**Hand-over after the visit: robotic lawn mower**

The customer supplies garden machines to a large retail chain and renegotiates prices every spring. They want a battery-powered robotic lawn mower that stays on the lawn without a buried boundary wire. They plan 8,000 a year, at about €380 ex works, and expect to be pressed for less each year.

**The lawn**
- Cut at least 160 mm wide; the owner can set any height from 30 to 60 mm.
- Drive at 25 m/min or more, and climb 45%.
- Keep every wheel down where one stands 25 mm higher than the one across from it.
- Mow four hours on a charge, at an average draw of 32 W.
- Go home when it rains.

**Size and dock**
- At most 500 x 330 x 250 mm and 8.5 kg, so that it fits their carton and one person can carry it.
- Their dock stays as it is. Two sprung contacts face the mower, 58 mm apart and 72 mm above the ground. It charges a 25.9 V lithium-ion pack at 29.4 V and 2.3 A, and a wire loop in it guides the mower home.

**Rough use**
- IP45; owners hose it down.
- A foot on its side edge: 300 N.
- Snatched up by one side: 220 N.
- A kerb hit low at a front corner: 150 N.
- People will also carry it by one front corner.
- The safety standard for robotic mowers, IEC 60335-2-107, applies. The blade must stop within 2 s of a stop command or a lift.

**Our side**
We are a plastics moulder with an assembly hall. We have no two-shot press and no robot for laying sealant, and everything is put together by hand.

---

Positions are given from the rear axle, and heights from the ground.

## What the lawn and the owner do to it

1. **Climbing sets the wheel torque.** At 8.5 kg, a 45% slope pulls back with 8.5 x 9.81 x 0.41 = 34 N. I allow 11 N for rolling in grass. On wheels of 66 mm radius that is 45 x 0.066 = 3.0 N m, or 1.5 N m each.

2. **A kerb sets the front end.** 150 N at one front wheel acts 77 mm below and 113 mm beside the nose's pivot. The moment is 150 x √(77² + 113²) = 20.5 N m.

3. **Carrying by a front corner** twists the nose with about 8.5 x 9.81 x 0.12 = 10 N m.

## Four wheels that stay down

4. **Two driven rear wheels steer by their difference in speed; two casters carry the front.** On a rigid body, a 25 mm bump lifts one wheel, and it may be a driven one. A single central caster would keep three wheels down, but beside the blade its support is only 56 mm wide to each side. A 300 N foot 118 mm out then tips with 300 x 0.062 = 18.6 N m, while the weight holds with at most 83 x 0.126 = 10.5 N m.

5. **So the front is a nose of its own that rocks 9° each way.** A 25 mm step across the casters' 226 mm needs 6.4°. Casters turned inward stand only 172 mm apart and need 8.4°, which stops at 8° would miss. At 9° the boot's free 32 mm shears by 31 x 0.157 / 32 = 0.15, which its rubber takes. Beyond 9°, two pins meet stops and the full width carries. The foot on the side edge is then the worst twist: 300 x 0.118, less the 180 x 0.126 that the rear wheel on that side carries, leaves 13 N m. Each pin, 19 mm from the centre, takes 13 / 0.038 = 342 N.

6. **The pivot is a hollow stainless steel journal of 17 mm in two sealed 6803 bearings.** Its 13 mm bore passes the nose's leads with their plugs, the largest 10 x 5 mm, so no cable hangs outside. The bearings' middles are 22 mm apart, so the kerb loads each with 20.5 / 0.022 = 930 N. That is high for this size, and even a brief knock can dent the races.

7. **Each caster hangs on one bent 8 mm stainless rod.** At the lower bush the kerb bends it with 150 x 55 = 8,250 N mm, or 164 MPa. The stem drops 3 mm when the mower is lifted, helped by a spring, and a magnet on it trips a Hall sensor.

## Drive and energy

8. **Bought brushless gear motors turn the rear wheels.** They are rated at 3 N m, against the 1.5 needed. They lie in line across the tub with 26 mm between their ends, which keeps the mower short. Their own bearings carry the wheels. At 67.5 rpm the mower runs at 28 m/min.

9. **The pack holds 25.9 x 5 = 130 Wh.** At 32 W that is 4.05 h. It lies low, 42 mm ahead of the rear axle, to load the driven wheels.

## A blade that moves up and down in a sealed body

10. **A 180 mm star blade sits directly on its motor,** which gives 0.135 N m at 4,200 rpm. A belt would need another shaft and more bearings. Each of the four arms has an edge on both sides.

11. **Height is set by hand.** A third geared drive would be convenient, but the price decides against it. A 4 mm key turns a Tr 8 x 1.5 screw: 27 turns from 30 to 70 mm. The key enters from below, so the top needs no opening to seal.

12. **Motor and blade ride in a nylon cup on two pillars.** Two round guides would have to match the pillars' spacing exactly. Here one pillar guides and the other stands in a slot, which only stops the cup from turning. A rubber lip wipes the cup where it passes through the floor.

13. **A fixed guard covers the blade from above, in front and at the sides.** Its comb ends 27 mm above the ground, 3 mm below the blade's lowest setting. A lowest setting of 25 mm would bring it down to 22 mm, where a 25 mm step catches it. Behind the blade the guard is open, and the sump there ends 41 mm above the ground. So 15 teeth under the tub, 8.6 mm apart, and a wall beside each rear wheel form a second comb, as low as the front one. The lips of the guard's slots stay 8 mm from the blade at the highest. A 1.2 mm stainless plate shields the battery's sump from stones.

## Finding the edge and the dock

14. **Three radar modules in the nose look 30° down at the ground ahead.** A camera would need a clean window. Radar sees through the plastic wall, and on the nose it rolls with the ground.

15. **Two pick-up coils follow the dock's loop.** Two steel contacts stand 58 mm apart on posts under the nose; their flat faces run from 69 to 78 mm, so they take the dock's contacts at 72 mm. Two screw heads on the console sense rain.

## Keeping water out

16. **The electronics sit between a tub and a lid, held by eleven screws.** A soft lip moulded onto the lid needs a two-shot press, and a laid bead needs a robot. A separate silicone cord of 3.1 mm is squeezed to 2.3 mm, or 26%. Ribs tie most screw bosses to the lid's wall, so that their pull reaches the cord.

17. **The nose is drained, not sealed.** Its sensors are potted, its board is coated and its plugs are sealed. A grommet in the pivot closes the main housing.

18. **A frame held between tub and lid forms a carrying handle on each side.** Taken as a beam resting on its ends, a handle sees 220 x 115 / 4 = 6,300 N mm, about 31 MPa.

## Making it

- **Injection moulding:** tub, frame and guard in PP-GF30 for stiffness; lid, cover and nose in ASA, which stands sunlight; cup, neck and wheel hubs in PA6-GF30. Walls are drafted, and slides form the motor seats, the pivot's seat and the rear tyres' bed. Bearing seats are bored afterwards.
- **Rubber moulding:** gasket and keypad in silicone; boot, cup seal, grommet and caster tyres in EPDM; rear tyres in natural rubber.
- **Turning:** pivot, blade hub, nut, pillars and stop stem.
- **Stamping:** blade, shield, battery strap and contacts.
- **Heading and bending:** the height screw is headed, the caster rods are bent.
- **Shared pieces:** one cap fits all four wheels, and both sides use the same gear motor, hub and tyre.

## Putting it together, and taking it apart

1. Fit vent, pillars and height screw to the tub, then the cup with its motor.
2. Fit the gear motors, battery, neck and boot.
3. Complete the nose, push its pivot into the neck and secure it with a circlip from inside the tub.
4. Fit main board and frame.
5. Build the lid with keypad, stop button and cover; lay in the gasket and close the housing from below.
6. Add cup seal, guard, shield, blade, rear wheels and caster wheels.

The lid comes off with the guard in place. Changing the nose means opening the sealed housing, which I accept for a rare job.

## Check against the brief

- **Size:** met as packed, with the casters trailing: 453 x 296 x 220 mm over wheel caps and stop button, within 500 x 330 x 250 mm. A caster turned outward reaches 180 mm from the centre line.
- **Mass:** met, 7.5 kg of the 8.5 kg allowed.
- **Cut:** met, 180 mm wide and 30 to 70 mm high, where 160 mm and 30 to 60 mm are asked. The key passes between the blade's arms, so the mower must be switched off first. In case the owner forgets, tipping it up also makes the controller lock the blade motor off until START is pressed with the mower upright and both casters bearing weight again.
- **Speed:** met, 28 m/min against 25.
- **45% slope:** torque met twice over; grip on wet grass to be tested.
- **25 mm step:** the roll is enough at either axle, 6.4° of 9° while the casters trail and 8.4° with both turned inward. Opposite steps at both axles at once would exceed it. Driving over such a step is to be tested, because both combs hang only 27 mm above the ground, 2 mm more than the step, and can touch. That height leaves toes 5 mm more room than a comb at 22 mm.
- **Four hours:** 4.05 h with a new pack, with no reserve for ageing or for the charging path's diode, which keeps the pack just below 29.4 V. It needs cells of more than 2.5 Ah before release; the run time is then to be tested.
- **Dock:** contact positions met, 58 mm apart and 72 mm high. Seven cells in series suit the charger's voltage, 7 x 4.2 = 29.4 V; charging at 2.3 A and homing are to be tested.
- **Staying on the lawn, and rain:** to be tested.
- **IP45:** missed. The nose fails the first digit, because its drain is 3 mm wide. Before release, every opening there must keep out a 1 mm wire, also under the coils and at the contacts' slots. How to do this has to be worked out, and whether drains so fine clog or hold water back has to be tested; the model doesn't have it yet. The main housing is to be tested.
- **Blade stop in 2 s:** estimated at 1.2 s by shorting the windings; to be tested.
- **IEC 60335-2-107:** to be tested. Without the second comb, a foot could reach the blade from behind through the 41 mm under the sump. The comb closes this from wheel to wheel, but it may gather clippings. Its teeth stand on the battery's sump, so whether a stone that breaks one also cracks the sump is to be tested.
- **Foot, 300 N:** to be tested. I estimate that 3.5 mm of the 8 mm over the blade remains. The gear motors' supplier must confirm the side load.
- **Snatch, 220 N:** to be tested where the handle meets the clamped rim.
- **Kerb, 150 N:** to be tested. The pivot bearings and the casters' acetal bushes, at about 8 MPa, are the weak spots. First, the bearings' 930 N has to be checked against their static rating, and the bushes' pressure against what acetal bears.
- **Carried by a front corner:** 10 N m at the roll stops, less than the foot gives; to be tested.
- **Price:** not costed; parts, tools and hand assembly at 8,000 a year have to be added up against the €380. The hand-set height, shared wheel parts and bought gear motors serve it.
- **Known doubt:** the wheel caps hold by a catch only 0.4 mm deep. Their pull-off force has to be worked out with the moulding tolerances, and the catch deepened if they can come loose.

design.py (build123d, millimetres) builds the pieces and their assembly, and ends with product, the parts list, where each made piece names the folder of its shop programs. Its other words: bodies: what moves as one, the first standing still; joins: how the copies of a body hold; joints: a tree, each at 0 in the pose drawn; stops: copies that meet at the end of a range; couples: gears, screws, belts and cables; rolls: how it runs on the floor; springs: their two ends; cables: drawn only; order: each copy with the way it comes from, and how far; show: about six seconds of the product at work; along: threaded on before the wire is fixed; bends: pressed aside as the other moves; yearly: how many are made in a year; spec: the ratings, loads, sizes and flows of such a product; drives: what moves each axis. Part 1 of 3:

FILE: design.py
"""Robotic lawn mower with a rocking radar nose. The rear axle lies over the origin, the nose points to -y."""

import functools
import math

from build123d import *


# Outlines are rows of (x, y, corner radius) for the +x side, from front to rear.
WALL = 2.5
DRAFT = math.tan(math.radians(1))
FINE_DRAFT = math.tan(math.radians(0.6))
BIG_SCREW, BIG_PILOT, BIG_CLEAR, BIG_BOSS = 3.5, 2.8, 3.9, 7.4  # thread-forming housing screws
SMALL_SCREW, SMALL_PILOT, SMALL_CLEAR, SMALL_BOSS = 2.9, 2.3, 3.2, 6.4
BOARD = 1.6
TOWER_D, SCREW_DEPTH = 12.6, 11.5  # towers that lead housing screws up from below, and the depth of their pilot holes
SCREW_SEAL, SCREW_SEAL_SEAT = (3.3, 1), (5.9, 0.8)  # O-rings round screws that pass the sealed wall
PILLAR_SEAL, PILLAR_SEAL_SEAT = (3.8, 1), (6.4, 0.8)  # O-rings under the pillar screws' flanges
HEIGHT_SEAL = (7.7, 1.5)  # O-ring round the height screw
SEAL_LEAD_ANGLE, SEAL_LEAD_R = 20, 0.3  # lead-in of a seat that squeezes an O-ring onto a shaft, and its rounded edges, ISO 3601-2
PRESS = 0.08  # of bearings in their bored seats, and of plastic bushes, which are sold oversize for an H7 seat
CHAMFER, LEAD_IN = 0.5, 0.3
M4_CORE, END_TAP, TAP_RUN_OUT, DRILL_POINT = 3.3, 10, 2.5, 0.3  # tapped ends of rods and pillars

# Tub: a stack of five outlines under one drafted wall
TUB_WALL = 3.2
TUB_DRAFT = math.tan(math.radians(2))
FORE = [(40, -262, 80), (106, -249, 13), (109, -212, 12), (71, -204, 10), (71, -116, 14)]
BODY = [*FORE, (116, -80, 14), (113, 58, 15)]
BAND = [*FORE, (116, -80, 14), (113, 52, 15)]
HULL = [*FORE, (106, -88, 22), (105, 34, 16)]
BELLY = [(40, -262, 16), (68, -240, 18), (68, -114, 17), (103, -86, 19), (102, 34, 16)]
SUMP = [(92, -73, 20), (92, 33, 20)]  # holds the gear motors and the battery
SUMP_Z, BELLY_Z, HULL_Z, BAND_Z, BODY_Z = 41, 93, 104, 133, 146
LEDGE_Z, TONGUE_Z = 153, 169.2  # the frame's ledge and the sealing tongue
TUB_INSET = 3.3
FLOOR_Z = BELLY_Z + TUB_WALL
TUB_LEVELS = [(SUMP, SUMP_Z), (BELLY, BELLY_Z), (HULL, HULL_Z), (BAND, BAND_Z), (BODY, BODY_Z)]
LID_SCREWS = [(89, -236.5, HULL_Z), (33, -242, BELLY_Z), (46, -124, BELLY_Z), (86, -77, BELLY_Z), (90, 39.5, BAND_Z), (0, 39.5, BAND_Z)]  # x, y, floor
LID_SEAT_Z = 164
SHIELD_SCREW = (28, -96)
GUARD_SCREWS = [(29, -199), (29, -131), (54, -208), (54, -150), (74, -90.5)]  # two press the cup's seal, three hold up the deck
HARNESS_D, CHARGE_D = 5, 1.6  # the nose harness: a sensor lead of 8 x 0.14 mm2 and two charging wires of 0.34 mm2
HARNESS = [(0, 2.2, HARNESS_D), (1.8, -2.6, CHARGE_D), (-1.8, -2.6, CHARGE_D)]  # x, z from the pivot's axis, diameter
FORK_X, FORKS_Y, FORK_Z = 58.5, (-192, -142), 141  # forks that keep the nose harness off the height slide
VENT, VENT_D, VENT_SEAL, VENT_GROOVE = (-30, 38), 6, (6, 1.5), (4.9, 1.2)
FLOOR_RIBS_X, FLOOR_RIBS_Y, WALL_RIBS_Y = [-24, 24], [-238, -205, -133, -87], [-18, 14]
CRADLE_RIBS = [-48, -16, 16, 48]

# Frame with the two carrying handles
FRAME = [(40, -263.6, 80), (107.6, -250.5, 14), (111, -208, 200), (118, -80, 300), (114.7, 59.7, 16.5)]
HANDLE_SPAN = [(95, -216, 0), (102, -80, 0)]
FRAME_Z0, FRAME_Z1 = 144, 158
HANDLE_RIBS = [-190, -160, -130, -100]

# Lid, cover and console
LID_WALL, STEP_Z, STEP_IN = 3, 174, 6.5
GROOVE_Z = STEP_Z - WALL
GASKET_D, GASKET_IN = 3.1, 4.75  # a round cord of silicone, 40 Shore A, in the middle of its groove
GASKET_Z = (TONGUE_Z + GROOVE_Z) / 2
BOSS_RIBS = [(), (-90,), (0,), (-50, 30), (0, 90), (90,)]  # for each lid screw, the directions of the ribs from its boss to the lid's wall
BOSS_RIB_L, BOSS_RIB_T = 25, 1
ROOF = [(-306, 168), (-275, 177.5), (-248, 184), (-210, 191), (-160, 198.5), (-110, 204.5), (-60, 208.5), (-28, 208.5), (0, 204), (22, 196), (40, 189.5), (54, 188.5), (72, 190.5)]  # y, z
COVER = [(0, -303, 95), (35, -297, 5), (48, -280, 3), (101, -271, 18), (105, -212, 13), (74, -205, 11), (74, -121, 14), (121, -84, 14), (117, 60, 17), (0, 65, 900)]
COVER_T, COVER_GAP = 3.5, 0.4
COVER_SCREWS = [(56, -236), (84, -40), (60, 28)]
COVER_BOSS_H = 12
CONSOLE = [(42, -213, 14), (42, -97, 14)]
CONSOLE_Z, CONSOLE_WALL, CONSOLE_LIP, CONSOLE_BLEND = 216, 2, 3.4, 2.5
CONSOLE_TABS = [(26, -209), (26, -101)]
PANEL_Z, KEYPAD_T = 212.5, 2
CONSOLE_LIP_Z = PANEL_Z + KEYPAD_T - 0.3  # squeezes the keypad's rim
KEYS, KEY_D = [(24, -125), (24, -144)], 17
SWITCH_H = 4.3  # tact switches
KEY_HOLE, LAMP_HOLE, PLUG_GRIP = 14, 4, 0.25  # the keypad plugs each of these holes in the lid
LAMPS = [(0, -118), (7, -137)]
RAIN, RAIN_TAB, RAIN_BOSS = (4.5, -202), (22, 17), 6
RAIN_LUG_Z, RAIN_LUG = PANEL_Z - LID_WALL - 5, (5.7, 0.75, 15)  # ring, its thickness, reach of the sleeve
STOP_Y, STOP_D, STOP_TOP, STOP_TRAVEL = -171, 43, 220, 3
STOP_WELL_Z, STOP_STEM_D, STOP_BOSS_D = 208.5, 7.95, 14
STOP_GUIDE_Z, STOP_BUSH_L = (174.5, 204.5), 8  # two bushes, so far apart that a press on the cap's rim can't jam the stem
STOP_GRIP, STOP_KNURL_D = (211.5, 218), 8  # the stem's knurled end, which the cap is moulded over
CLIP_GROOVE, CLIP_LAND = (6, 0.74), 2  # for a DIN 6799 E-clip, 6
STOP_SEAL = (12, 3)  # seat of a G 8 x 12 x 3 sealing ring
STOP_MAGNET_X, STOP_MAGNET_Z, STOP_MAGNET_BOSS = 15.5, 208.6, 8  # 25 mT at the Hall switches when up, 95 mT when down
DRAIN_W, DRAIN_Z = 3, 205.3  # lets rain out of the stop button's well
STOP_SPRING = {"outer": 17.4, "wire": 1.2, "fitted": 12, "free": 17, "coils": 3}
STOP_SPRING_Z, STOP_MAGNET = 206, (5, 3)
KEY_BOARD, KEY_BOARD_Z = [(34, -192, 6), (34, -105, 7)], 202  # top face
KEY_BOARD_SCREWS = [(29, -111.5), (29.5, -158)]
KEYPAD_LEAD_D, LEAD_FORK = 4.5, (-72, 184)  # y and z of the fork that keeps the keypad lead's loop over the main board

# Drive wheels and gear motors
WHEEL_R, WHEEL_X, TYRE_W = 66, 107, 38.5  # WHEEL_X: the tyre's inner face
DISC_R = 47
RIM_R, RIM_KEYS, WHEEL_SPOKES, TYRE_STRETCH = 40, 4, 8, 1
RIM_FLANGE, BED_DRAFT = 2, 0.3  # height and width of the inner flange, and the lean of the faces that the tyre sits between
LUGS = 16
LUG_ROWS = [(0, 11, 7, 0.5), (11, 23.5, 8, 0), (23.5, TYRE_W, 6.5, 0)]  # from, to, tip width, stagger
LUG_ROOT_R, LUG_NOTCH_R, LUG_NOTCH = 50, 62.5, (23.5, 27)
LUG_PADS, LUG_GROOVE = [(4.8, 7, 63, 4.6), (5.8, 8.4, WHEEL_R, 16.2), (4.8, 7.6, 63.6, 31.8)], (0.6, 0.3)  # a groove rings each lug's tip: width, length, radius, place along the axle
CAP_R, CAP_H, CAP_BORE_R = 22.3, 3.5, 20.5
CAP_LIP, CAP_FINGER, CAP_FINGERS_Y = 5, (1, 7.3), (8, 15.5)  # four fingers (thick, long) snap behind the hub's lip
CAP_BARB, CAP_CATCH_ANGLE, CAP_NOTCH = 0.4, 40, (6, 1.7, 2)  # the notch takes a screwdriver
WHEEL_CAP_Z = 37.5
MOTOR_X, MOTOR_D, MOTOR_BOLTS, MOTOR_FLANGE = 97, 36, 34, 4  # flange face, size 36 planetary gear
GEAR_L, DRIVE_L = 38, 44
GEAR_SEAL_SEAT = (MOTOR_D + 3.2, 2.6, 1.2)  # diameter, depth, length of the lead-in
HEXAGON, HEXAGON_END = 12, 125  # the wheel's seat on the output shaft
JOURNAL_D, SHAFT_SEAL = 15, (24, 7)  # the seal passes over the hexagon's corners

# Blade, its motor and the height slide
BLADE_Y, BLADE_D, BLADE_T = -165, 180, 2
BLADE_TIP, BLADE_ROOT_R, BLADE_BOLT_R, BLADE_SPARE_R, BLADE_BORE = 13, 30, 14, 10, 10
BEVEL_L, BEVEL_ANGLE, BEVEL_LAND = 50, 20, 0.3
CUT, CUT_LOW, CUT_HIGH = 45, 30, 70  # the blade over the ground: as set, least, most
HUB_D, HUB_H, HUB_RECESS, HUB_SET_Z = 40, 12, (27, 2.5), 5
SPINDLE_D, CUTTER_D, CUTTER_L, CUTTER_BOLT_R = 8, 50, 62, 18
CUP_Z, CUP_R, CUP_FLOOR, CUP_ARM, CUP_GUIDE = 17, 28.4, 3, 62, 30  # CUP_Z: over the blade
CUTTER_SEAL, CUTTER_GROOVE = (43, 1.5), (42.4, 46.6, 1.15)  # O-ring under the motor's face
CUTTER_LEAD_ARCH = (20, -109, 193)  # top of the motor lead's free arch, which has slack for the whole height travel
PILLAR_X, PILLAR_D, PILLAR_Z, PILLAR_L = 45, 7.95, 97, 91
PILLAR_SOCKETS_Z = (102.4, 181)  # mouths of the pillars' sockets in tub and lid
CUP_FORK = (10, 8.15, 11)  # length, width and height of the slot that lets the second pillar stray
HEIGHT_AT, HEIGHT_THREAD, HEIGHT_PITCH = (-PILLAR_X, BLADE_Y - 22), 8, 1.5  # Tr 8 x 1.5, which locks itself, close to the pillar that guides
HEIGHT_HEAD, HEIGHT_KEY, HEIGHT_SOCKET, HEIGHT_TIP, HEIGHT_THREAD_FROM = (14, 6), 4, 4, 5.9, 17
HEIGHT_SEAL_SEAT = (HEIGHT_THREAD + 2.4, 2, 0.9)  # diameter, depth, length of the lead-in
HEIGHT_COLLAR, COLLAR_H, COLLAR_PIN = (6, 12), 8, 2.5
SHIM, WAVE = (8, 14, 0.5), (8.2, 14, 0.15, 0.6)  # under the lower collar: bore, outside, thickness, and the wave washer's working height
NUT_D, NUT_L, NUT_FLANGE, NUT_SEAT, NUT_Z = 12.08, 12, (15, 2), 12, 67  # NUT_Z: over the cup's foot
LOW_STOP_Z, HIGH_STOP_Z = CUT_LOW + CUP_Z + NUT_Z - NUT_FLANGE[1], CUT_HIGH + CUP_Z + NUT_Z + NUT_L  # the nut meets a collar at each, so the key strains only the screw
HEIGHT_BOSS_Z = LOW_STOP_Z - COLLAR_H - WAVE[3] - SHIM[2]
BUSH_D, BUSH_L = 10, 6.5  # flanged plain bushes, 8 x 10
PLATE_T = 2  # battery strap
SEAL_R, SEAL_POCKET, SEAL_BEAD, SEAL_GRIP = 35.5, 1.6, 0.4, 0.5

# Blade guard
GUARD = [(0, -279, 180), (45, -272, 40), (124, -197, 24), (130.5, -140, 900), (135, -90, 900), (137, -50, 0)]
DECK = [(0, -252, 200), (36, -250, 20), (66, -222, 24), (66, -113, 18), (101, -85, 16), (101, -50, 0)]
COLLAR = [(66, -222, 0), (66, -113.5, 19), (101, -85.5, 17), (101, -50, 0)]
GUARD_REAR, DECK_Z, SKIRT_Z, COMB_Z = -69, 70, 57, 44
TOOTH_Z = CUT_LOW - 3  # the comb reaches below the blade at every setting
DECK_IN = 4.5
SKIRT_WALL, DRIVER_HOLE = 4.4, 8
TEETH, TOOTH_W = 43, 4.8
REAR_COMB_Y, REAR_COMB_END, REAR_TEETH, REAR_TOOTH = -45, 99.5, [11 * k for k in range(-7, 8)], (14, 2.4)  # the tub's comb behind the blade: REAR_COMB_END beside the tyre, REAR_TOOTH long and wide
SLOT_W, SLOT_ANGLE, SLOT_LIP, SLOT_POINT = 8, 29, 5, 2.6
BLADE_ROOM = 8  # between the blade at its highest and the slots' lips
GAUGE_Y, GAUGE_STEP, GAUGE_T = -272, (1, 5), 2.4  # a stair before the blade's tip reads the cutting height, 5 mm a step
SHIELD_W, SHIELD_T, SHIELD_FRONT, SHIELD_CORNER = 136, 1.2, -103, 5  # steel between the blade and the battery
SLOTS = [(126, -86, 40), (124, -103, 51), (123, -122, 56), (121, -141, 58), (119, -163, 55), (114, -187, 49), (88, -218, 19)]  # outer end, length
COLLAR_PAD, COLLAR_PAD_EDGE = (52, -116, 26, 108), 2  # x, y, radius, top

# Neck: the nose rocks on a hollow pivot
PIVOT_Z, ROLL = 117, 9
NECK_SEAT_Y, NOSE_SEAT_Y = -267, -297
NECK_R, NECK_BOLT_R, NECK_FLANGE, PIVOT_FLANGE = 23.5, 19.5, 4, 3
NECK_FRONT, NECK_REAR = -290, -263
NECK_PILOT = 10  # depth of the pilot holes for the neck's screws
PIVOT_D, PIVOT_BEARING_D, PIVOT_BEARING_W = 17, 26, 5  # 6803 bearings
PIVOT_BORE, PIVOT_SLOT, PIVOT_SEAL = 13, 1.1, (16.7, 1.5)
PIVOT_SEAL_SEAT = (PIVOT_D + 2.4, 2, 0.9)  # diameter, depth, length of the lead-in
PIVOT_PIN_D, PIVOT_PIN_L, PIVOT_PIN_IN, PIVOT_PINS = 5, 20, 8, [(0, 19), (0, -19)]  # they clock the pivot in the nose and end its roll
BOOT_R, BOOT_FOLDS, BOOT_Y = 31, 4, (-304, -260)
BOOT_WALL, BOOT_CUFF, BOOT_STRETCH = 1.6, 6, 0.55
TIE, TIE_HEAD, TIE_IN, TIE_BITE = (2.5, 1), (5, 3.6, 4.7), 2.8, 0.2  # cable ties round the boot's cuffs

# Nose
NOSE_BACK = [(134, -287, 3), (48, -301, 100), (0, -312, 95)]
NOSE_LID = [(60, -382, 330), (119, -365, 4), (131, -345, 60), *NOSE_BACK]
NOSE_CROWN = [(0, -388, 200), (36, -385, 8), (49, -301.5, 3), (0, -312.5, 95)]
NOSE_SEAM_Z, NOSE_TOP_Z, NOSE_CROWN_Z = 147, 157.5, 164
NOSE_BEVELS = [(2.4, 5.5, 0), (1.8, 3.2, 2.5)]  # of lid and crown: width, height, further width at the front
NOSE_FLOOR_Z, NOSE_KEEL_Z, NOSE_PROW_Z, NOSE_WALL = 104, 90, 126, 3.2
WING_IN, WING_OUT = (69, -346), (117, -364)  # the face that the side radar looks through
NOSE_UPPER = [(*WING_IN, 4), (*WING_OUT, 4), (130, -345, 50), (133, -288, 4), (48, -302, 100), (0, -313, 95)]
NOSE_LOWER = [(69, -345, 4), (112, -361.1, 4), (126, -343, 45), (131, -289.5, 4), (48, -303, 100), (0, -314, 95)]
NOSE_PROW = [(0, -382, 200), (39, -379.5, 4), (71, -342, 0), (71, -330, 0)]
NOSE_KEEL = [(40, -336, 8), (40, -304.85, 11), (0, -314, 95)]  # its wide rear corners lead a knock into the back wall
NOSE_PAD = 1.2  # the back wall is thicker by this behind the pivot's seat
HOOD_REACH, HOOD_Z, HOOD_IN, HOOD_OUT = 11, (104.3, 145.5), 22, (18.5, 23.5)  # HOOD_OUT: at its foot and its top
POST_X, POST_Z, POST_FRONT = 29, 65, -377
POST = [(4.5, POST_FRONT, 1.5), (7.5, -366, 20), (7, -349, 5)]
COIL_TUBE, COIL_TUBE_Z = (45, -353), 82
COIL_DRAIN = (COIL_TUBE[0], COIL_TUBE[1] - 4.5)  # a groove that drains the tube
CONTACT_W, CONTACT_T, CONTACT_H, CONTACT_R = 6.3, 0.8, 13, 4  # the inner end is a 6.3 x 0.8 tab, DIN 46244
CONTACT_Y = POST_FRONT - 0.2
CONTACT_LEDGE, CONTACT_LEDGE_Z = (1.6, 2), POST_Z + CONTACT_H + 0.2  # over each contact: reach, height
CONTACT_SCREW_Y, CONTACT_TAB_Y, CONTACT_TAB_H = -366, -357, 12
TAB_LEAD_IN, TAB_DETENT = 1, (1.65, 4)
RECEPTACLE, CONTACT_SLOT = (7.6, 2.8, 7.8, 19), (8.2, 3.6)  # it is pushed onto the tab outside, and goes up through the slot with it
NOSE_SCREWS, NOSE_SEAT_Z = [(62, -334), (100, -307)], 143
NOSE_BOARD, NOSE_BOARD_Z, NOSE_BOARD_SCREW = [(53, -346, 3), (53, -318, 3)], 111, (31, -322.5)
RADAR, RADAR_SCREWS, RADAR_DIP = (30, 7, 20), 10, 30  # each looks down at the grass ahead of the casters
WING_RADAR, MID_RADAR = (6, 24, 114), (0, -357, 132)  # WING_RADAR: inward, behind the face, z
LIFT_SENSOR, LIFT_SENSOR_H = (96, -323, 121), 18  # its element lies half way down the magnet's drop
NOSE_DRAIN, STEM_RIBS = (0, -326), [(113, -290), (131, -323), (122, -353)]  # STEM_RIBS: their far ends

# Casters
STEM_X, STEM_Y, TRAIL, CASTER_R, CASTER_W = 113, -323, 27, 40, 35
ROD_D, ROD_BEND, ROD_SIDE, ROD_KNEE_Z, ROD_ELBOW_Z = 8, 10, 32, 80, 66
STEM_BOSS_Z, STEM_TOP_Z, STEM_DROP = (96, 130), 134, 3
STEM_BORE = 8.25  # the stem drops freely in its bushes, wet or dirty
STEM_SPRING = {"outer": 10, "wire": 0.6, "fitted": 16, "free": 27, "coils": 6}  # doubles the force that drops a lifted caster
STEM_SPRING_Z = STEM_TOP_Z + 4
AXLE_SEAT, AXLE_END = -13, 8
CASTER_BEARING_D, CASTER_BEARING_W = 22, 7  # 608 bearings
CASTER_RIM_R, CASTER_CAP_Z, CASTER_GROOVES = 25, 15.5, 14

# Battery and main board
BATTERY, BATTERY_Y, BATTERY_Z = (132, 40, 74), -42, 46  # 7 x 2 cells in their wrap, with the protection board on top
STRAP_X, STRAP_W, PAD, PAD_X = 89.5, 24, (30, 22, 4), 47
STRAP_Z = BATTERY_Z + BATTERY[2] + 3
MAIN_BOARD, MAIN_BOARD_Z = [(70, -86, 4), (70, 43, 4), (8.5, 43, 2), (8.5, 31, 6)], 144
MAIN_BOARD_SCREWS = [(62, -80), (62, 37)]

# Headers with their plugs: (length, width, height mated) and, by reference, (x, y, turn)
PLUG_SIZES = {
    "motor": (16, 8, 17), "battery": (12, 8.5, 16), "harness": (10, 5, 9), "charge": (7.5, 5.8, 10), "keypad": (26, 4.5, 8), "rain": (6, 4.5, 8),
    "nose": (12, 12, 21), "radar": (11, 7, 21), "sensor": (9, 7, 21), "coil": (7, 7, 21)}
MAIN_PLUGS = {
    "J1": ("battery", -40, -76, 0), "J2": ("motor", 61, 8, 90), "J3": ("motor", -61, 8, 270), "J4": ("motor", 20, -77, 0),
    "J5": ("harness", 44, -79, 0), "J6": ("keypad", 62, -44, 90), "J7": ("charge", -20, -79, 0)}
DRIVER, DRIVER_AT = (7, 5, 1), (-1.5, 15)  # DRIVER_AT: from its motor plug
BATTERY_PINS = (3.96, 1.7)  # pitch and hole of the JST VH header
KEYPAD_PLUGS = {"J1": ("keypad", 0, -110, 0), "J2": ("rain", -22, -184, 90)}
NOSE_PLUGS = {
    "J1": ("nose", 31, -336, 0), "J2": ("radar", -13, -340, 0), "J3": ("radar", 46, -338.5, 90), "J4": ("radar", -46, -338.5, 270),
    "J5": ("sensor", 46, -325, 90), "J6": ("sensor", -46, -325, 270), "J7": ("coil", 16, -340, 0), "J8": ("coil", -32, -340, 0)}

SUB = Mode.SUBTRACT
UP, DOWN = (0, 0, 1), (0, 0, -1)
FLIP = Rot(180, 0, 0)


def both(rows):
    """Rows for the +x side, followed by their mirror images."""
    return [*rows, *((-x, *rest) for x, *rest in reversed(rows) if x)]


def plan(half, z=0, inset=0):
    """The symmetric outline at height z, moved in by inset, with its corners rounded."""
    rows, corners = both(half), []
    for before, (x, y, r), after in zip(rows[-1:] + rows, rows, rows[1:] + rows[:1]):
        into, out = Vector(x - before[0], y - before[1]).normalized(), Vector(after[0] - x, after[1] - y).normalized()
        turn = math.atan2(into.cross(out).Z, into.dot(out))
        point = Vector(x, y, z) + Vector(UP).cross(into + out) * (inset / (1 + into.dot(out)))
        reach = max(r - inset * math.copysign(1, turn), 0.6) * math.tan(abs(turn) / 2) if r else 0
        corners.append((point - into * reach, into, point + out * reach))
    edges = []
    for (start, way, end), (following, _, _) in zip(corners, corners[1:] + corners[:1]):
        edges += [Edge.make_tangent_arc(start, way, end)] if start != end else []
        edges.append(Edge.make_line(end, following))
    return Face(Wire(edges))


def drafted(half, z0, z1, inset0=0, inset1=0):
    """A prism on an outline whose walls lean from one inset to another."""
    with BuildPart() as prism:
        loft([plan(half, z0, inset0), plan(half, z1, inset1)], ruled=True)
    return prism.part


def turned(*profile):
    """A round body from its (radius, z) points."""
    with BuildPart() as body:
        with BuildSketch(Plane.XZ):
            Polygon(*profile, align=None)
        revolve(axis=Axis.Z)
    return body.part


def peg(d, tip, root, draft=FINE_DRAFT):
    """A boss or core pin of diameter d at its tip, which grows toward its root."""
    return turned((0, tip), (d / 2, tip), (d / 2 + abs(root - tip) * draft, root), (0, root))


def rod(d, z0, z1):
    return turned((0, z0), (d / 2, z0), (d / 2, z1), (0, z1))


def tapped_end():
    """An M4 hole that goes down from z = 0."""
    core, floor = M4_CORE / 2, -END_TAP - TAP_RUN_OUT
    return turned((0, 0), (2, 0), (2, -END_TAP), (core, -END_TAP), (core, floor), (0, floor - DRILL_POINT * M4_CORE))


def ring(bore, outside, thick):
    return turned((bore / 2, 0), (outside / 2, 0), (outside / 2, thick), (bore / 2, thick))


def slab(z0, z1, y0=-500, y1=200):
    return Solid.make_box(600, y1 - y0, z1 - z0, Plane((-300, y0, z0)))


def rib(start, end, root, tip, thick=1.5):
    """A drafted rib between two points of the plan."""
    way, middle = Vector(end) - Vector(start), (Vector(start) + Vector(end)) / 2
    with BuildPart() as wall:
        for z, grow in ((tip, 0), (root, 2 * abs(tip - root) * FINE_DRAFT)):
            with BuildSketch(Plane(middle + Vector(0, 0, z), x_dir=way, z_dir=UP)):
                Rectangle(way.length + grow, thick + grow)
        loft(ruled=True)
    return wall.part


def seat(d, floor, mouth):
    """A bored seat for a bearing of diameter d."""
    radius, lead = (d - PRESS) / 2, math.copysign(LEAD_IN, mouth - floor)
    return turned((0, floor), (radius, floor), (radius, mouth - lead), (radius + LEAD_IN, mouth), (0, mouth))


def seal_seat(d, deep, lead):
    """An O-ring's seat that goes down from z = 0, with a lead-in at its mouth."""
    mouth = d / 2 + lead * math.tan(math.radians(SEAL_LEAD_ANGLE))
    cone, rim = [(d / 2, -lead), (mouth, 0)], mouth + SEAL_LEAD_R
    with BuildPart() as recess:
        with BuildSketch(Plane.XZ) as section:
            Polygon((0, -deep), (d / 2, -deep), *cone, (rim, 0), (rim, 1), (0, 1), align=None)
            fillet([section.vertices().sort_by_distance(corner)[0] for corner in cone], SEAL_LEAD_R)
        revolve(axis=Axis.Z)
    return recess.part


def facing(point, way):
    """The place at a point whose z axis looks the given way."""
    return Location(Plane(point, x_dir=(0, 1, 0) if way[0] else (1, 0, 0), z_dir=way))


def square(radius):
    """Four points on a bolt circle, on its diagonals."""
    return [(radius * math.cos(a), radius * math.sin(a)) for a in (math.radians(45 + 90 * k) for k in range(4))]


MOTOR_PLACES = [facing((side * MOTOR_X, 0, WHEEL_R), (side, 0, 0)) for side in (1, -1)]
MOTOR_HOLES = square(MOTOR_BOLTS / math.sqrt(2))
NECK_PLACE = facing((0, NECK_SEAT_Y, PIVOT_Z), (0, -1, 0))
PIVOT_PLACE = facing((0, NOSE_SEAT_Y, PIVOT_Z), (0, 1, 0))
PILLARS = both([(PILLAR_X, BLADE_Y)])
GUARD_HOLES = both([*GUARD_SCREWS, SHIELD_SCREW])


# ---------------------------------------------------------------- Body


def tub_inset(z):
    return TUB_INSET + (LEDGE_Z - z) * TUB_DRAFT


@functools.cache
def tub_body(wall=0, top=LEDGE_Z):
    """The tub's outer body, or with a wall the room inside it."""
    floors = [z + wall for _, z in TUB_LEVELS]
    with BuildPart() as body:
        for (half, _), z0, z1 in zip(TUB_LEVELS, floors, floors[1:] + [top]):
            add(drafted(half, z0, z1, tub_inset(z0) + wall, tub_inset(z1) + wall))
    return body.part


def screw_tower(floor, top, wall=0):
    """A tower that leads a screw up from below; with a wall, its bore."""
    return peg(TOWER_D - 1.6 * wall, top - wall, floor + (-1 if wall else 1))


def sealed_hole():
    """A screw's way down through a wall, with a seat for its O-ring."""
    with BuildPart() as hole:
        add([rod(BIG_CLEAR, -WALL, 0), rod(SCREW_SEAL_SEAT[0], -SCREW_SEAL_SEAT[1], 0)])
    return hole.part


def board_tower(bore=False):
    """A hollow tower under the main board's front edge, or its bore."""
    return peg(6, MAIN_BOARD_Z - 11.5, BELLY_Z - 1) if bore else peg(10.4, MAIN_BOARD_Z - 9, BELLY_Z + 1)


def boot_seat(depth, pilot):
    """The ring under a cuff of the boot, with four screw bosses; its face lies on z = 0."""
    with BuildPart() as collar:
        add(peg(2 * NECK_R, 0, -depth))
        add(peg(2 * (NECK_R - WALL) - 0.4, -depth, 0), mode=SUB)
        with Locations(*square(NECK_BOLT_R)):
            add(peg(SMALL_BOSS, 0, -depth))
            add(peg(SMALL_PILOT - 0.1, -pilot, 0), mode=SUB)
    return collar.part


def make_tub():
    with BuildPart() as room:
        add(tub_body(TUB_WALL, TONGUE_Z + 1))
        add([rib((-130, y), (130, y), FLOOR_Z - 1, FLOOR_Z + 4.5, 1.8) for y in FLOOR_RIBS_Y], mode=SUB)
        add([rib((x, -270), (x, FLOOR_RIBS_Y[-1]), FLOOR_Z - 1, FLOOR_Z + 4, 1.8) for x in FLOOR_RIBS_X], mode=SUB)
        add([rib((side * 92, y), (side * 130, y), FLOOR_Z - 1, LEDGE_Z - 1, 1.2) for y in WALL_RIBS_Y for side in (1, -1)], mode=SUB)
        add([rib((x, y - 5), (x, y - 18), floor, LEDGE_Z, 3) for x, y, floor in both(LID_SCREWS[:1])], mode=SUB)
        add([rib((FORK_X - 6.5, y), (FORK_X + 12, y), FLOOR_Z - 1, FORK_Z + 10, 1.5) for y in FORKS_Y], mode=SUB)
        add([rib((FORK_X, y - 3), (FORK_X, y + 3), FORK_Z + 11, FORK_Z - HARNESS_D / 2, HARNESS_D + 0.2) for y in FORKS_Y])
    with BuildPart() as tub:
        add(tub_body())
        add(drafted(BODY, LEDGE_Z, FRAME_Z1 - WALL, 1.5, 1.55))  # ledge under the frame
        add(drafted(BODY, FRAME_Z1 - WALL, TONGUE_Z, 3.6, 3.85))  # tongue
        with Locations(*MOTOR_PLACES):
            add(peg(MOTOR_D + 7.2, 0, -14))
            with Locations(*MOTOR_HOLES):
                add(peg(BIG_BOSS, 0, -14))
        with Locations(NECK_PLACE):
            add(boot_seat(13, NECK_PILOT))
        add([rib((x, REAR_COMB_Y - REAR_TOOTH[0] / 2), (x, REAR_COMB_Y + REAR_TOOTH[0] / 2), SUMP_Z + 1, TOOTH_Z, REAR_TOOTH[1]) for x in REAR_TEETH])
        add([rib((side * REAR_TEETH[-1], REAR_COMB_Y), (side * REAR_COMB_END, REAR_COMB_Y), HULL_Z + 1, TOOTH_Z, 1.8) for side in (1, -1)])  # walls between sump and wheels
        add(room.part, mode=SUB)
        with Locations(*MOTOR_PLACES):
            add(peg(MOTOR_D + 0.2, -20, 0), mode=SUB)
            add(seal_seat(*GEAR_SEAL_SEAT), mode=SUB)
            with Locations(*MOTOR_HOLES):
                add(peg(BIG_PILOT, -10, 0), mode=SUB)
        with Locations(NECK_PLACE):
            add(peg(28, -16, 0), mode=SUB)  # way for the pivot's circlip and the nose harness
            with Locations(*square(NECK_BOLT_R)):
                add(peg(SMALL_PILOT - 0.1, -NECK_PILOT, 0), mode=SUB)  # the upper pilot holes reach into the leaning wall

        for x, y, floor in both(LID_SCREWS):
            with Locations((x, y)):
                add(screw_tower(floor, LID_SEAT_Z))
                add(screw_tower(floor, LID_SEAT_Z, WALL), mode=SUB)
                add(Pos(0, 0, LID_SEAT_Z) * sealed_hole(), mode=SUB)
        with Locations(*GUARD_HOLES):
            add(peg(BIG_BOSS, BELLY_Z + SCREW_DEPTH + 2, BELLY_Z + 1))
            add(peg(BIG_PILOT, BELLY_Z + SCREW_DEPTH, BELLY_Z), mode=SUB)
        with Locations(*both(MAIN_BOARD_SCREWS[:1])):
            add(board_tower())
            add(board_tower(bore=True), mode=SUB)
        with Locations(*both(MAIN_BOARD_SCREWS)):
            add(peg(SMALL_BOSS, MAIN_BOARD_Z, MAIN_BOARD_Z - 10))
            add(peg(SMALL_PILOT, MAIN_BOARD_Z - 8.8, MAIN_BOARD_Z), mode=SUB)
        with Locations(VENT):
            add(rod(VENT_D, BAND_Z, BAND_Z + TUB_WALL), mode=SUB)

        # battery cradle
        with Locations(*both([(STRAP_X, BATTERY_Y)])):
            add(peg(BIG_BOSS, STRAP_Z, BELLY_Z + 1))
            add(peg(BIG_PILOT - 0.2, FLOOR_Z + 2, STRAP_Z), mode=SUB)
        back, end = BATTERY_Y + BATTERY[1] / 2 + 1.2, BATTERY[0] / 2 + 1.3
        for x in CRADLE_RIBS:
            add(rib((x, -65), (x, back), SUMP_Z + 1, BATTERY_Z))
            add(rib((x + 4, -65), (x + 4, BATTERY_Y - BATTERY[1] / 2 - 0.45), SUMP_Z + 1, BATTERY_Z + 25))
        add(rib((-end, back), (end, back), SUMP_Z + 1, BATTERY_Z + 14))
        for x in (-end, end):
            add(rib((x, -65), (x, back + 0.5), SUMP_Z + 1, BATTERY_Z + 13))

        # well of the blade motor, seats of the guide pillars and of the height screw
        with Locations((0, BLADE_Y)):
            add(peg(2 * CUP_R + 8, FLOOR_Z + 5, BELLY_Z + 1))
            add(peg(2 * CUP_R + 2.2, BELLY_Z, FLOOR_Z + 5), mode=SUB)  # close enough to catch the cup when the blade strikes
        with Locations(*PILLARS):
            add(peg(13, PILLAR_SOCKETS_Z[0], BELLY_Z + 1))
            add(peg(PILLAR_D + 0.05, PILLAR_Z, PILLAR_Z + 8), mode=SUB)
            add([rod(4.4, BELLY_Z, PILLAR_Z), rod(PILLAR_SEAL_SEAT[0], BELLY_Z, BELLY_Z + PILLAR_SEAL_SEAT[1])], mode=SUB)
        with Locations(HEIGHT_AT):
            add(peg(SHIM[1] + 1, HEIGHT_BOSS_Z, BELLY_Z + 1))
            add(peg(HEIGHT_THREAD + 0.2, HEIGHT_BOSS_Z, BELLY_Z), mode=SUB)
            add(Pos(0, 0, BELLY_Z) * FLIP * seal_seat(*HEIGHT_SEAL_SEAT), mode=SUB)
    return tub.part


def handle_windows(wall=0):
    """The two openings between handles and waist, grown by a wall."""
    z0, z1 = FRAME_Z0 - 1, FRAME_Z1 + 1
    with BuildPart() as windows:
        add(drafted(HANDLE_SPAN, z0, z1, -wall, -wall - 0.3))
        add(drafted(BODY, z0, z1, wall - 1.5, wall - 1.2), mode=SUB)
    return windows.part


def make_frame():
    web = FRAME_Z1 - WALL
    with BuildPart() as channel:
        add(drafted(FRAME, FRAME_Z0, web, WALL, WALL + 0.2))
        add(handle_windows(2.3), mode=SUB)
    with BuildPart() as frame:
        add(drafted(FRAME, FRAME_Z0, FRAME_Z1, 0, 0.3))
        fillet(frame.edges().group_by(Axis.Z)[-1], 1)
        add(channel.part, mode=SUB)
        for side in (1, -1):
            for y in HANDLE_RIBS:
                add(rib((side * HANDLE_SPAN[0][0], y), (side * (FRAME[3][0] - 1.5 + (y - FRAME[3][1]) * 0.055), y), web + 1, FRAME_Z0 + 2))
        add(handle_windows(), mode=SUB)
        add(drafted(BODY, web - 1, FRAME_Z1 + 1, 3.3, 3.2), mode=SUB)
    return frame.part


@functools.cache
def under_roof(drop=0):
    """All that lies under the cover's top face, lowered by drop."""
    with BuildPart() as below:
        with BuildSketch(Plane.YZ.offset(-150)):
            with BuildLine():
                top = Spline(*[(y, z - drop) for y, z in ROOF])
                Polyline(top @ 1, (ROOF[-1][0], BAND_Z), (ROOF[0][0], BAND_Z), top @ 0)
            make_face()
        extrude(amount=300)
    return below.part


def cover_seat(y):
    """Height of the face that a boss of the cover stands on."""
    (y0, z0), (y1, z1) = next(pair for pair in zip(ROOF, ROOF[1:]) if pair[1][0] > y)
    return round(z0 + (z1 - z0) * (y - y0) / (y1 - y0)) - COVER_T - COVER_BOSS_H


def console(inset, top):
    """The console's drafted body, inset from its outer face."""
    foot = STEP_Z + 2
    return drafted(CONSOLE, foot, top, inset - (CONSOLE_Z - foot) * DRAFT, inset - (CONSOLE_Z - top) * DRAFT)


@functools.cache
def lid_body(wall=0):
    """The lid above its step: outer body, or with a wall the room inside."""
    foot = STEP_Z - (8 if wall else 1)
    with BuildPart() as body:
        add(drafted(BODY, foot, PANEL_Z, STEP_IN + wall, STEP_IN + wall + 0.6))
        add(under_roof(COVER_T + COVER_GAP + wall), mode=Mode.INTERSECT)
        add(console(CONSOLE_WALL + 0.4 + wall, PANEL_Z - wall))
    return body.part


def lid_pockets(grow=0):
    """What the lid has sunk into it from above: wells over its screws, cups for the cover's bosses, wells for the stop button, its spring and its magnets, and their drain."""
    return [
        *[Pos(x, y) * peg(6.4 + 2 * grow, LID_SEAT_Z + SCREW_DEPTH + 2 - grow, PANEL_Z) for x, y, _ in both(LID_SCREWS)],
        *[Pos(x, y) * peg(BIG_BOSS + 0.6 + 2 * grow, cover_seat(y) - grow, PANEL_Z) for x, y in both(COVER_SCREWS)],
        Pos(0, STOP_Y) * peg(STOP_D + 1.4 + 2 * grow, STOP_WELL_Z - grow, PANEL_Z + 1),
        Pos(0, STOP_Y) * peg(STOP_SPRING["outer"] + 1 + 1.6 * grow, STOP_SPRING_Z - 0.8 * grow, PANEL_Z),
        *[Pos(x, y) * peg(STOP_MAGNET_BOSS + 1 + 1.2 * grow, DRAIN_Z - 0.6 * grow, PANEL_Z) for x, y in both([(STOP_MAGNET_X, STOP_Y)])],
        rib((-CONSOLE[0][0] - 3, STOP_Y), (CONSOLE[0][0] + 3, STOP_Y), PANEL_Z + 1, DRAIN_Z - 0.6 * grow, DRAIN_W + 1.6 * grow),
    ]


def boss_ribs():
    """Ribs that lead the pull of the lid's screws into its wall, which presses the gasket."""
    ways = both([(x, y, angle) for (x, y, _), angles in zip(LID_SCREWS, BOSS_RIBS) for angle in angles])
    return [Location((x, y), 180 - angle if x < 0 else angle) * rib((0, 0), (BOSS_RIB_L, 0), PANEL_Z, LID_SEAT_Z, BOSS_RIB_T) for x, y, angle in ways]


def make_lid():
    under, socket, (fork_y, fork_z), (guide, seal) = PANEL_Z - LID_WALL, PILLAR_SOCKETS_Z[1], LEAD_FORK, STOP_GUIDE_Z
    with BuildPart() as room:
        add(lid_body(LID_WALL))
        add(lid_pockets(WALL), mode=SUB)
        with Locations(*[(x, y) for x, y, _ in both(LID_SCREWS)]):
            add(peg(BIG_BOSS, LID_SEAT_Z, LID_SEAT_Z + SCREW_DEPTH + 0.5), mode=SUB)
        add(boss_ribs(), mode=SUB)
        for x, y in PILLARS:  # ribbed sockets for the pillars' heads
            add([Pos(x, y) * peg(13, socket, PANEL_Z), rib((x, y - 16), (x, y + 16), PANEL_Z, socket + 2), rib((x, y), (1.5 * x, y), PANEL_Z, socket + 2)], mode=SUB)
        add(rib((-6, fork_y), (6, fork_y), PANEL_Z, fork_z - 7), mode=SUB)
        add(rib((0, fork_y - 3), (0, fork_y + 3), fork_z - 8, fork_z + KEYPAD_LEAD_D / 2, KEYPAD_LEAD_D))
    with BuildPart() as lid:
        add(drafted(BODY, FRAME_Z1, STEP_Z, 0, 0.4))
        fillet(lid.edges().group_by(Axis.Z)[-1], 1.5)
        add(drafted(BODY, FRAME_Z1, GROOVE_Z, WALL, WALL + 0.2), mode=SUB)
        add(drafted(BODY, GROOVE_Z - 4, GROOVE_Z + 1, 6.9, 6.8))  # inner lip of the gasket's groove
        add(lid_body())
        add(room.part, mode=SUB)
        add(lid_pockets(), mode=SUB)
        with Locations(*[(x, y) for x, y, _ in both(LID_SCREWS)]):
            add(peg(BIG_BOSS - 0.2, LID_SEAT_Z, LID_SEAT_Z + SCREW_DEPTH + 0.5))
            add(peg(BIG_PILOT, LID_SEAT_Z + SCREW_DEPTH, LID_SEAT_Z), mode=SUB)
        for x, y in both(COVER_SCREWS):
            with Locations((x, y, cover_seat(y))):
                add(sealed_hole(), mode=SUB)
        with Locations(*PILLARS):
            add([peg(PILLAR_D + 0.15, PILLAR_Z + PILLAR_L + 2, socket), turned((0, socket), (5.5, socket), (4, socket + 2), (0, socket + 2))], mode=SUB)

        with Locations(*both(KEY_BOARD_SCREWS)):
            add(peg(SMALL_BOSS, KEY_BOARD_Z, under + 1))
            add(peg(SMALL_PILOT, KEY_BOARD_Z + 8.7, KEY_BOARD_Z), mode=SUB)
        with Locations(*both(KEYS)):
            add(rod(KEY_HOLE, under, PANEL_Z), mode=SUB)
        with Locations(*both(LAMPS)):
            add(rod(LAMP_HOLE, under, PANEL_Z), mode=SUB)
        with Locations(*both([RAIN])):
            add([peg(8, RAIN_LUG_Z, under + 1), peg(RAIN_BOSS, CONSOLE_LIP_Z, under)])
            add(rod(3.3, RAIN_LUG_Z, CONSOLE_LIP_Z), mode=SUB)
            add(rod(4, RAIN_LUG_Z, RAIN_LUG_Z + 4), mode=SUB)  # M3 insert
        with Locations((0, STOP_Y)):
            add([peg(STOP_BOSS_D + 0.6, seal + STOP_SEAL[1], seal - 1), peg(STOP_BOSS_D, guide, seal)])
            add([rod(BUSH_D, guide, seal), rod(STOP_SEAL[0], seal, PANEL_Z)], mode=SUB)
        add(rib((0, STOP_Y + STOP_D / 2 - 3.4), (0, STOP_Y + STOP_D / 2 + 1.5), STOP_WELL_Z - 1, PANEL_Z, 2))  # keeps the cap from turning
    return lid.part


def make_gasket():
    path = plan(BODY, GASKET_Z, GASKET_IN).outer_wire()
    with BuildPart() as gasket:
        with BuildSketch(Plane(path @ 0, x_dir=Vector(UP).cross(path % 0), z_dir=path % 0)):
            Circle(GASKET_D / 2)
        sweep(path=path)
    return gasket.part


def make_cover():
    lip = CONSOLE_LIP_Z
    with BuildPart() as cover:
        add(drafted(COVER, FRAME_Z1, CONSOLE_Z, -0.4, 0.4))
        add(under_roof(), mode=Mode.INTERSECT)
        fillet(cover.faces().sort_by(Axis.Z)[-1].edges(), 1.4)
        add(console(0, CONSOLE_Z))
        fillet([edge for edge in cover.edges(Select.NEW) if edge.center().Z > STEP_Z + 3], CONSOLE_BLEND)
        fillet(cover.edges().group_by(Axis.Z)[-1], 1)
        add(under_roof(COVER_T), mode=SUB)
        add(console(CONSOLE_WALL, lip), mode=SUB)
        extrude(plan(CONSOLE, lip, CONSOLE_LIP), CONSOLE_Z - lip, dir=UP, mode=SUB)
        with BuildSketch(Plane.XY.offset(lip)):
            with Locations((0, CONSOLE[0][1] + 1.5 + RAIN_TAB[1] / 2)):
                RectangleRounded(*RAIN_TAB, 4)
            with Locations(*both(CONSOLE_TABS)):
                RectangleRounded(5, 3.6, 1)
            with Locations(*both([RAIN])):
                Circle(1.65, mode=SUB)
        extrude(amount=CONSOLE_Z - lip)
        for x, y in both(COVER_SCREWS):
            with Locations((x, y, cover_seat(y))):
                add(peg(BIG_BOSS - 0.6, 0, COVER_BOSS_H + 1.5))
                add(peg(BIG_PILOT, COVER_BOSS_H - 0.5, 0), mode=SUB)
    return cover.part

def keypad_plug(hole):
    """Seals a hole in the lid's panel, and catches under it."""
    tight, under = hole / 2 + PLUG_GRIP, PANEL_Z - LID_WALL
    return turned((0, PANEL_Z), (tight, PANEL_Z), (tight, under), (tight + 0.3, under - 0.1), (tight - 0.5, under - 1.5), (0, under - 1.5))


def make_keypad():
    top = PANEL_Z + KEYPAD_T
    with BuildPart() as keypad:
        extrude(plan(CONSOLE, PANEL_Z, CONSOLE_WALL + 0.3), KEYPAD_T, dir=UP)
        with Locations(*both(KEYS)):
            add(turned((0, top - 1), (KEY_D / 2, top - 1), (KEY_D / 2, top), (KEY_D / 2 - 1.5, top + 0.6), (0, top + 0.9)))
            add(keypad_plug(KEY_HOLE))
            add(peg(KEY_HOLE - 3, top - 0.1, KEY_BOARD_Z), mode=SUB)  # thin web that lets the key sink
            add(peg(4.5, KEY_BOARD_Z + SWITCH_H + 0.1, top))  # plunger on the tact switch
        with Locations(*both(LAMPS)):
            add(keypad_plug(LAMP_HOLE))  # leads the light
        with BuildSketch(Plane.XY.offset(top)):  # thin windows over the lamps
            with Locations(LAMPS[0]):
                RectangleRounded(7, 12, 1.5)
            with Locations(*both(LAMPS[1:])):
                Circle(1.8)
        extrude(amount=-0.8, mode=SUB)
        with BuildSketch(Plane.XY.offset(PANEL_Z)):
            with Locations((0, STOP_Y)):
                Circle(STOP_D / 2 + 0.8)
            with Locations(*both([RAIN])):
                Circle(RAIN_BOSS / 2 + 0.1)
        extrude(amount=KEYPAD_T, mode=SUB)
    return keypad.part


def make_stop_cap():
    skirt, under = STOP_WELL_Z + STOP_TRAVEL, STOP_TOP - 2
    with BuildPart() as cap:
        add(peg(STOP_D - 0.3, STOP_TOP, skirt, DRAFT))
        fillet(cap.edges().group_by(Axis.Z)[-1], 2.5)
        add(peg(STOP_D - 4.3, under, skirt, DRAFT), mode=SUB)
        add(peg(12, STOP_GRIP[0], under, DRAFT))
        add(rod(STOP_KNURL_D, *STOP_GRIP), mode=SUB)
        with Locations(*both([(STOP_MAGNET_X, 0)])):
            add(peg(STOP_MAGNET_BOSS, STOP_MAGNET_Z, under, DRAFT))
            add([peg(STOP_MAGNET[0] + 0.1, STOP_MAGNET_Z + STOP_MAGNET[1], STOP_MAGNET_Z, DRAFT), peg(3.6, under, STOP_MAGNET_Z, DRAFT)], mode=SUB)
        add(rib((0, STOP_D / 2 - 4), (0, STOP_D / 2 + 1), skirt - 1, PANEL_Z + STOP_TRAVEL + 0.3, 2.4), mode=SUB)
    return cap.part


STOP_CLIP_Z = STOP_GUIDE_Z[0] - CLIP_GROOVE[1]
STOP_STEM_Z = STOP_CLIP_Z - CLIP_LAND


def make_stop_stem():
    stem, knurl, groove, (grip, top) = STOP_STEM_D / 2, STOP_KNURL_D / 2, CLIP_GROOVE[0] / 2, STOP_GRIP
    return turned(
        (0, STOP_STEM_Z), (stem - CHAMFER, STOP_STEM_Z), (stem, STOP_STEM_Z + CHAMFER), (stem, STOP_CLIP_Z), (groove, STOP_CLIP_Z), (groove, STOP_GUIDE_Z[0]), (stem, STOP_GUIDE_Z[0]),
        (stem, grip), (knurl, grip), (knurl, top - CHAMFER), (knurl - CHAMFER, top), (0, top))


def coil_spring(sizes):
    return ring(sizes["outer"] - 2 * sizes["wire"], sizes["outer"], sizes["fitted"])


def make_stop_spring():
    return coil_spring(STOP_SPRING)


@functools.cache
def guard_body(wall=0):
    """The guard's deck and skirt: outer body, or with a wall the room under it."""
    drop, foot, skirt = wall * 1.15, TOOTH_Z - (1 if wall else 0), SKIRT_WALL if wall else 0
    with BuildPart() as body:
        loft([plan(GUARD, foot, skirt - (SKIRT_Z - foot) * DRAFT), plan(GUARD, SKIRT_Z - drop / 6, skirt), plan(GUARD, DECK_Z - drop * 0.7, DECK_IN + wall * 0.8), plan(DECK, BELLY_Z - min(wall, WALL), wall * 0.3)], ruled=True)
    return body.part


def guard_slots(grow=0):
    with BuildPart() as slots:
        for x, y, length in SLOTS:
            with BuildSketch(Plane.XY.offset(DECK_Z - 7)) as slot:
                with Locations(Location((x, y), SLOT_ANGLE) * Pos(2 - length / 2, 0)):
                    Rectangle(length + 2 * grow, SLOT_W - 0.6 + 2 * grow)
                chamfer(slot.vertices(), SLOT_POINT + 0.6 * grow)
            extrude(amount=BELLY_Z - DECK_Z + 8, taper=-1)
        mirror(about=Plane.YZ)
    return slots.part


def comb_gaps():
    """The gaps between the teeth, evenly spaced along the skirt."""
    with BuildSketch() as front:
        add(plan(GUARD, 0, WALL / 2))
        split(bisect_by=Plane.XZ.offset(-GUARD_REAR))
    rear = front.edges().sort_by(Axis.Y)[-1]
    path = Wire([edge for edge in front.edges() if edge != rear])
    pitch = (path.length - TOOTH_W) / (TEETH - 1)
    with BuildPart() as gap:
        with BuildSketch(Plane.XZ) as shape:
            with Locations((0, TOOTH_Z - 1)):
                Trapezoid(pitch - TOOTH_W + 1, COMB_Z - TOOTH_Z + 1, 88, align=(Align.CENTER, Align.MIN))
            fillet(shape.vertices().group_by(Axis.Y)[-1], 3)
        extrude(amount=5, both=True)
    stations = [(TOOTH_W / 2 + (k + 0.5) * pitch) / path.length for k in range(TEETH - 1)]
    return [Location(Plane(path @ s, x_dir=path % s, z_dir=UP)) * gap.part for s in stations]


def guard_pads(wall=0):
    x, y, radius, top = COLLAR_PAD
    with BuildPart() as pad:
        add(peg(2 * (radius - wall), top - wall, DECK_Z + 5, TUB_DRAFT))
        if not wall:
            fillet(pad.edges().group_by(Axis.Z)[-1], COLLAR_PAD_EDGE)
    return [Pos(side * x, y) * pad.part for side in (1, -1)]


def height_gauge():
    """A stair that hangs under the deck: each tread lies level with the blade's underside at one setting."""
    run, rise = GAUGE_STEP
    treads = [(GAUGE_Y + run * k, z) for k, z in enumerate(range(CUT_LOW, CUT_HIGH + 1, rise))]
    with BuildPart() as gauge:
        add(rib((0, GUARD[0][1]), (0, BLADE_Y), BELLY_Z, CUT_LOW, GAUGE_T - 1))
        with BuildSketch(Plane.YZ):
            Polygon((GUARD[0][1], CUT_LOW), *((y + up * DRAFT, z + up) for y, z in treads[:-1] for up in (0, rise)), treads[-1], (treads[-1][0] + 0.4, BELLY_Z), (GUARD[0][1], BELLY_Z), align=None)
        extrude(amount=GAUGE_T, both=True, mode=Mode.INTERSECT)
    return gauge.part


def lips_limit(rise=0):
    """What the slots' lips keep out of."""
    return slab(0, DECK_Z - 3 + rise) + Pos(0, BLADE_Y) * peg(BLADE_D + 2 * (BLADE_ROOM + rise), CUT_HIGH + BLADE_T + BLADE_ROOM + rise, DECK_Z - 5, DRAFT)


def make_guard():
    pocket = BELLY_Z - SEAL_POCKET
    with BuildPart() as collar:
        add(drafted(COLLAR, BELLY_Z - 2, HULL_Z - 0.3, -0.3, 0))
        add(guard_pads())
        add(drafted(BELLY, BELLY_Z, HULL_Z + 5, tub_inset(BELLY_Z) - 0.3, tub_inset(HULL_Z + 5) - 0.3), mode=SUB)
        add(drafted(HULL, HULL_Z - 0.3, HULL_Z + 5, tub_inset(HULL_Z) - 0.3, tub_inset(HULL_Z + 5) - 0.3), mode=SUB)
    with BuildPart() as hollow:
        add(guard_pads(WALL))
        add(drafted(BELLY, DECK_Z, HULL_Z, tub_inset(DECK_Z) - 2.6, tub_inset(HULL_Z) - 2.6), mode=SUB)
        add(drafted(HULL, HULL_Z - WALL, HULL_Z + 5, tub_inset(HULL_Z) - 2.3, tub_inset(HULL_Z + 5) - 2.4), mode=SUB)
    with BuildPart() as lips:  # hang down round the slots
        add(guard_slots(1.7))
        add(Pos(0, 0, -SLOT_LIP) * guard_body(TUB_WALL), mode=SUB)
        add(lips_limit(), mode=SUB)
    with BuildPart() as room:
        add(guard_body(TUB_WALL))
        add([lips.part, height_gauge()], mode=SUB)
    with BuildPart() as guard:
        add(guard_body())
        add(collar.part)
        add(room.part, mode=SUB)
        add(hollow.part, mode=SUB)
        add(slab(0, BAND_Z, y0=GUARD_REAR), mode=SUB)
        add(guard_slots(), mode=SUB)
        add(comb_gaps(), mode=SUB)
        with Locations((0, BLADE_Y)):
            add(peg(2 * SEAL_R + 5.6, pocket - WALL, BELLY_Z - 1))
            add(rod(2 * SEAL_R + 1, pocket, BELLY_Z), mode=SUB)
            add(rod(2 * CUP_R + 7, pocket - WALL, pocket), mode=SUB)
        with BuildSketch(Plane.XY.offset(BELLY_Z)):
            with Locations(*GUARD_HOLES):
                Circle(BIG_CLEAR / 2)
            with Locations(*PILLARS):
                Circle(5.5)
            with Locations(*[(x, y) for x, y, floor in both(LID_SCREWS) if floor == BELLY_Z]):  # the lid comes off with the guard in place
                Circle(DRIVER_HOLE / 2)
            with Locations(HEIGHT_AT):
                Circle(HEIGHT_HEAD[0] / 2 + 1)
        extrude(amount=-WALL, mode=SUB)
    return guard.part


SHIELD_Z = BELLY_Z - WALL  # its flange lies under the guard's plate


def shield_back(z):
    """The shield's rear face, which leans with the sump's wall."""
    return SUMP[0][1] + tub_inset(z) - 0.1


def make_stone_shield():
    with BuildPart() as shield:
        with BuildSketch(Plane.YZ) as section:
            top, under, foot = (shield_back(SHIELD_Z), SHIELD_Z), (shield_back(SHIELD_Z - SHIELD_T) - SHIELD_T, SHIELD_Z - SHIELD_T), shield_back(SUMP_Z)
            Polygon((SHIELD_FRONT, SHIELD_Z), (SHIELD_FRONT, under[1]), under, (foot - SHIELD_T, SUMP_Z), (foot, SUMP_Z), top, align=None)
            for corner, radius in ((under, SHIELD_T), (top, 2 * SHIELD_T)):
                fillet(section.vertices().sort_by_distance(corner)[0], radius)
        extrude(amount=SHIELD_W / 2, both=True)
        fillet(shield.edges().filter_by(Axis.Z).group_by(Axis.Y)[0] + shield.edges().filter_by(Axis.Y).group_by(Axis.Z)[0], SHIELD_CORNER)
        with Locations(*both([SHIELD_SCREW])):
            add(rod(BIG_CLEAR, SHIELD_Z - SHIELD_T, SHIELD_Z), mode=SUB)
    return shield.part


def make_battery_strap():
    with BuildPart() as strap:
        with BuildSketch():
            RectangleRounded(BATTERY[0] + 8, STRAP_W, 3)
            SlotCenterToCenter(2 * STRAP_X, 12)
            with Locations(*both([(STRAP_X, 0)])):
                Circle(BIG_CLEAR / 2, mode=SUB)
        extrude(amount=PLATE_T)
    return strap.part


def make_battery_pad():
    with BuildPart() as pad:
        with BuildSketch():
            RectangleRounded(*PAD[:2], 3)
        extrude(amount=-PAD[2])
    return pad.part


def bare_board(half, screws, *holes):
    with BuildPart() as board:
        with BuildSketch():
            add(plan(half))
            with Locations(*both(screws)):
                Circle(SMALL_CLEAR / 2, mode=SUB)
            for x, y, d in holes:
                with Locations((x, y)):
                    Circle(d / 2, mode=SUB)
        extrude(amount=BOARD)
    return board.part


def make_main_board():
    (_, x, y, _), (pitch, hole) = MAIN_PLUGS["J1"], BATTERY_PINS
    return bare_board(MAIN_BOARD, MAIN_BOARD_SCREWS, *((x + k * pitch, y, hole) for k in (-1, 0, 1)))


def make_keypad_board():
    return bare_board(KEY_BOARD, KEY_BOARD_SCREWS, (0, STOP_Y, STOP_BOSS_D + 3))


def make_nose_board():
    return bare_board(NOSE_BOARD, [NOSE_BOARD_SCREW])


# ---------------------------------------------------------------- Drive wheels (axis along z, outward)


def lug_ring(tip, stagger):
    """One row of lugs, seen along the axle, with the hollows between them rounded."""
    with BuildSketch() as ring:
        Circle(LUG_ROOT_R)
        with PolarLocations(0, LUGS, 360 / LUGS * stagger):
            Polygon((45, -tip / 2 - 2.6), (WHEEL_R, -tip / 2), (WHEEL_R, tip / 2), (45, tip / 2 + 2.6), align=None)
        fillet([v for v in ring.vertices() if abs(math.hypot(v.X, v.Y) - LUG_ROOT_R) < 0.01], 4)
    return ring.sketch


def rim_body(grow=0):
    """The rim under the tyre, with its inner flange and its driving keys."""
    width, bed = WHEEL_CAP_Z - 1.5, RIM_R + grow
    with BuildPart() as rim:
        add(peg(2 * bed, 0, width))
        add(turned((0, 0), (bed + RIM_FLANGE, 0), (bed + RIM_FLANGE, RIM_FLANGE), (bed, RIM_FLANGE + BED_DRAFT), (0, RIM_FLANGE + BED_DRAFT)))
        with PolarLocations(0, RIM_KEYS):
            add(rib((RIM_R - 2, 0), (RIM_R + 2, 0), width, 0, 2.4))
    return rim.part


def lug_groove(wide, long, radius, z, slope):
    """The groove round the pad on one lug's tip, which slopes along the axle."""
    with BuildPart() as groove:
        with BuildSketch(Plane((radius, 0, z), x_dir=(0, 1, 0), z_dir=(1, 0, -slope))):
            Rectangle(wide, long)
            Rectangle(wide - 2 * LUG_GROOVE[0], long - 2 * LUG_GROOVE[0], mode=SUB)
        extrude(amount=LUG_GROOVE[1], both=True)
    return groove.part
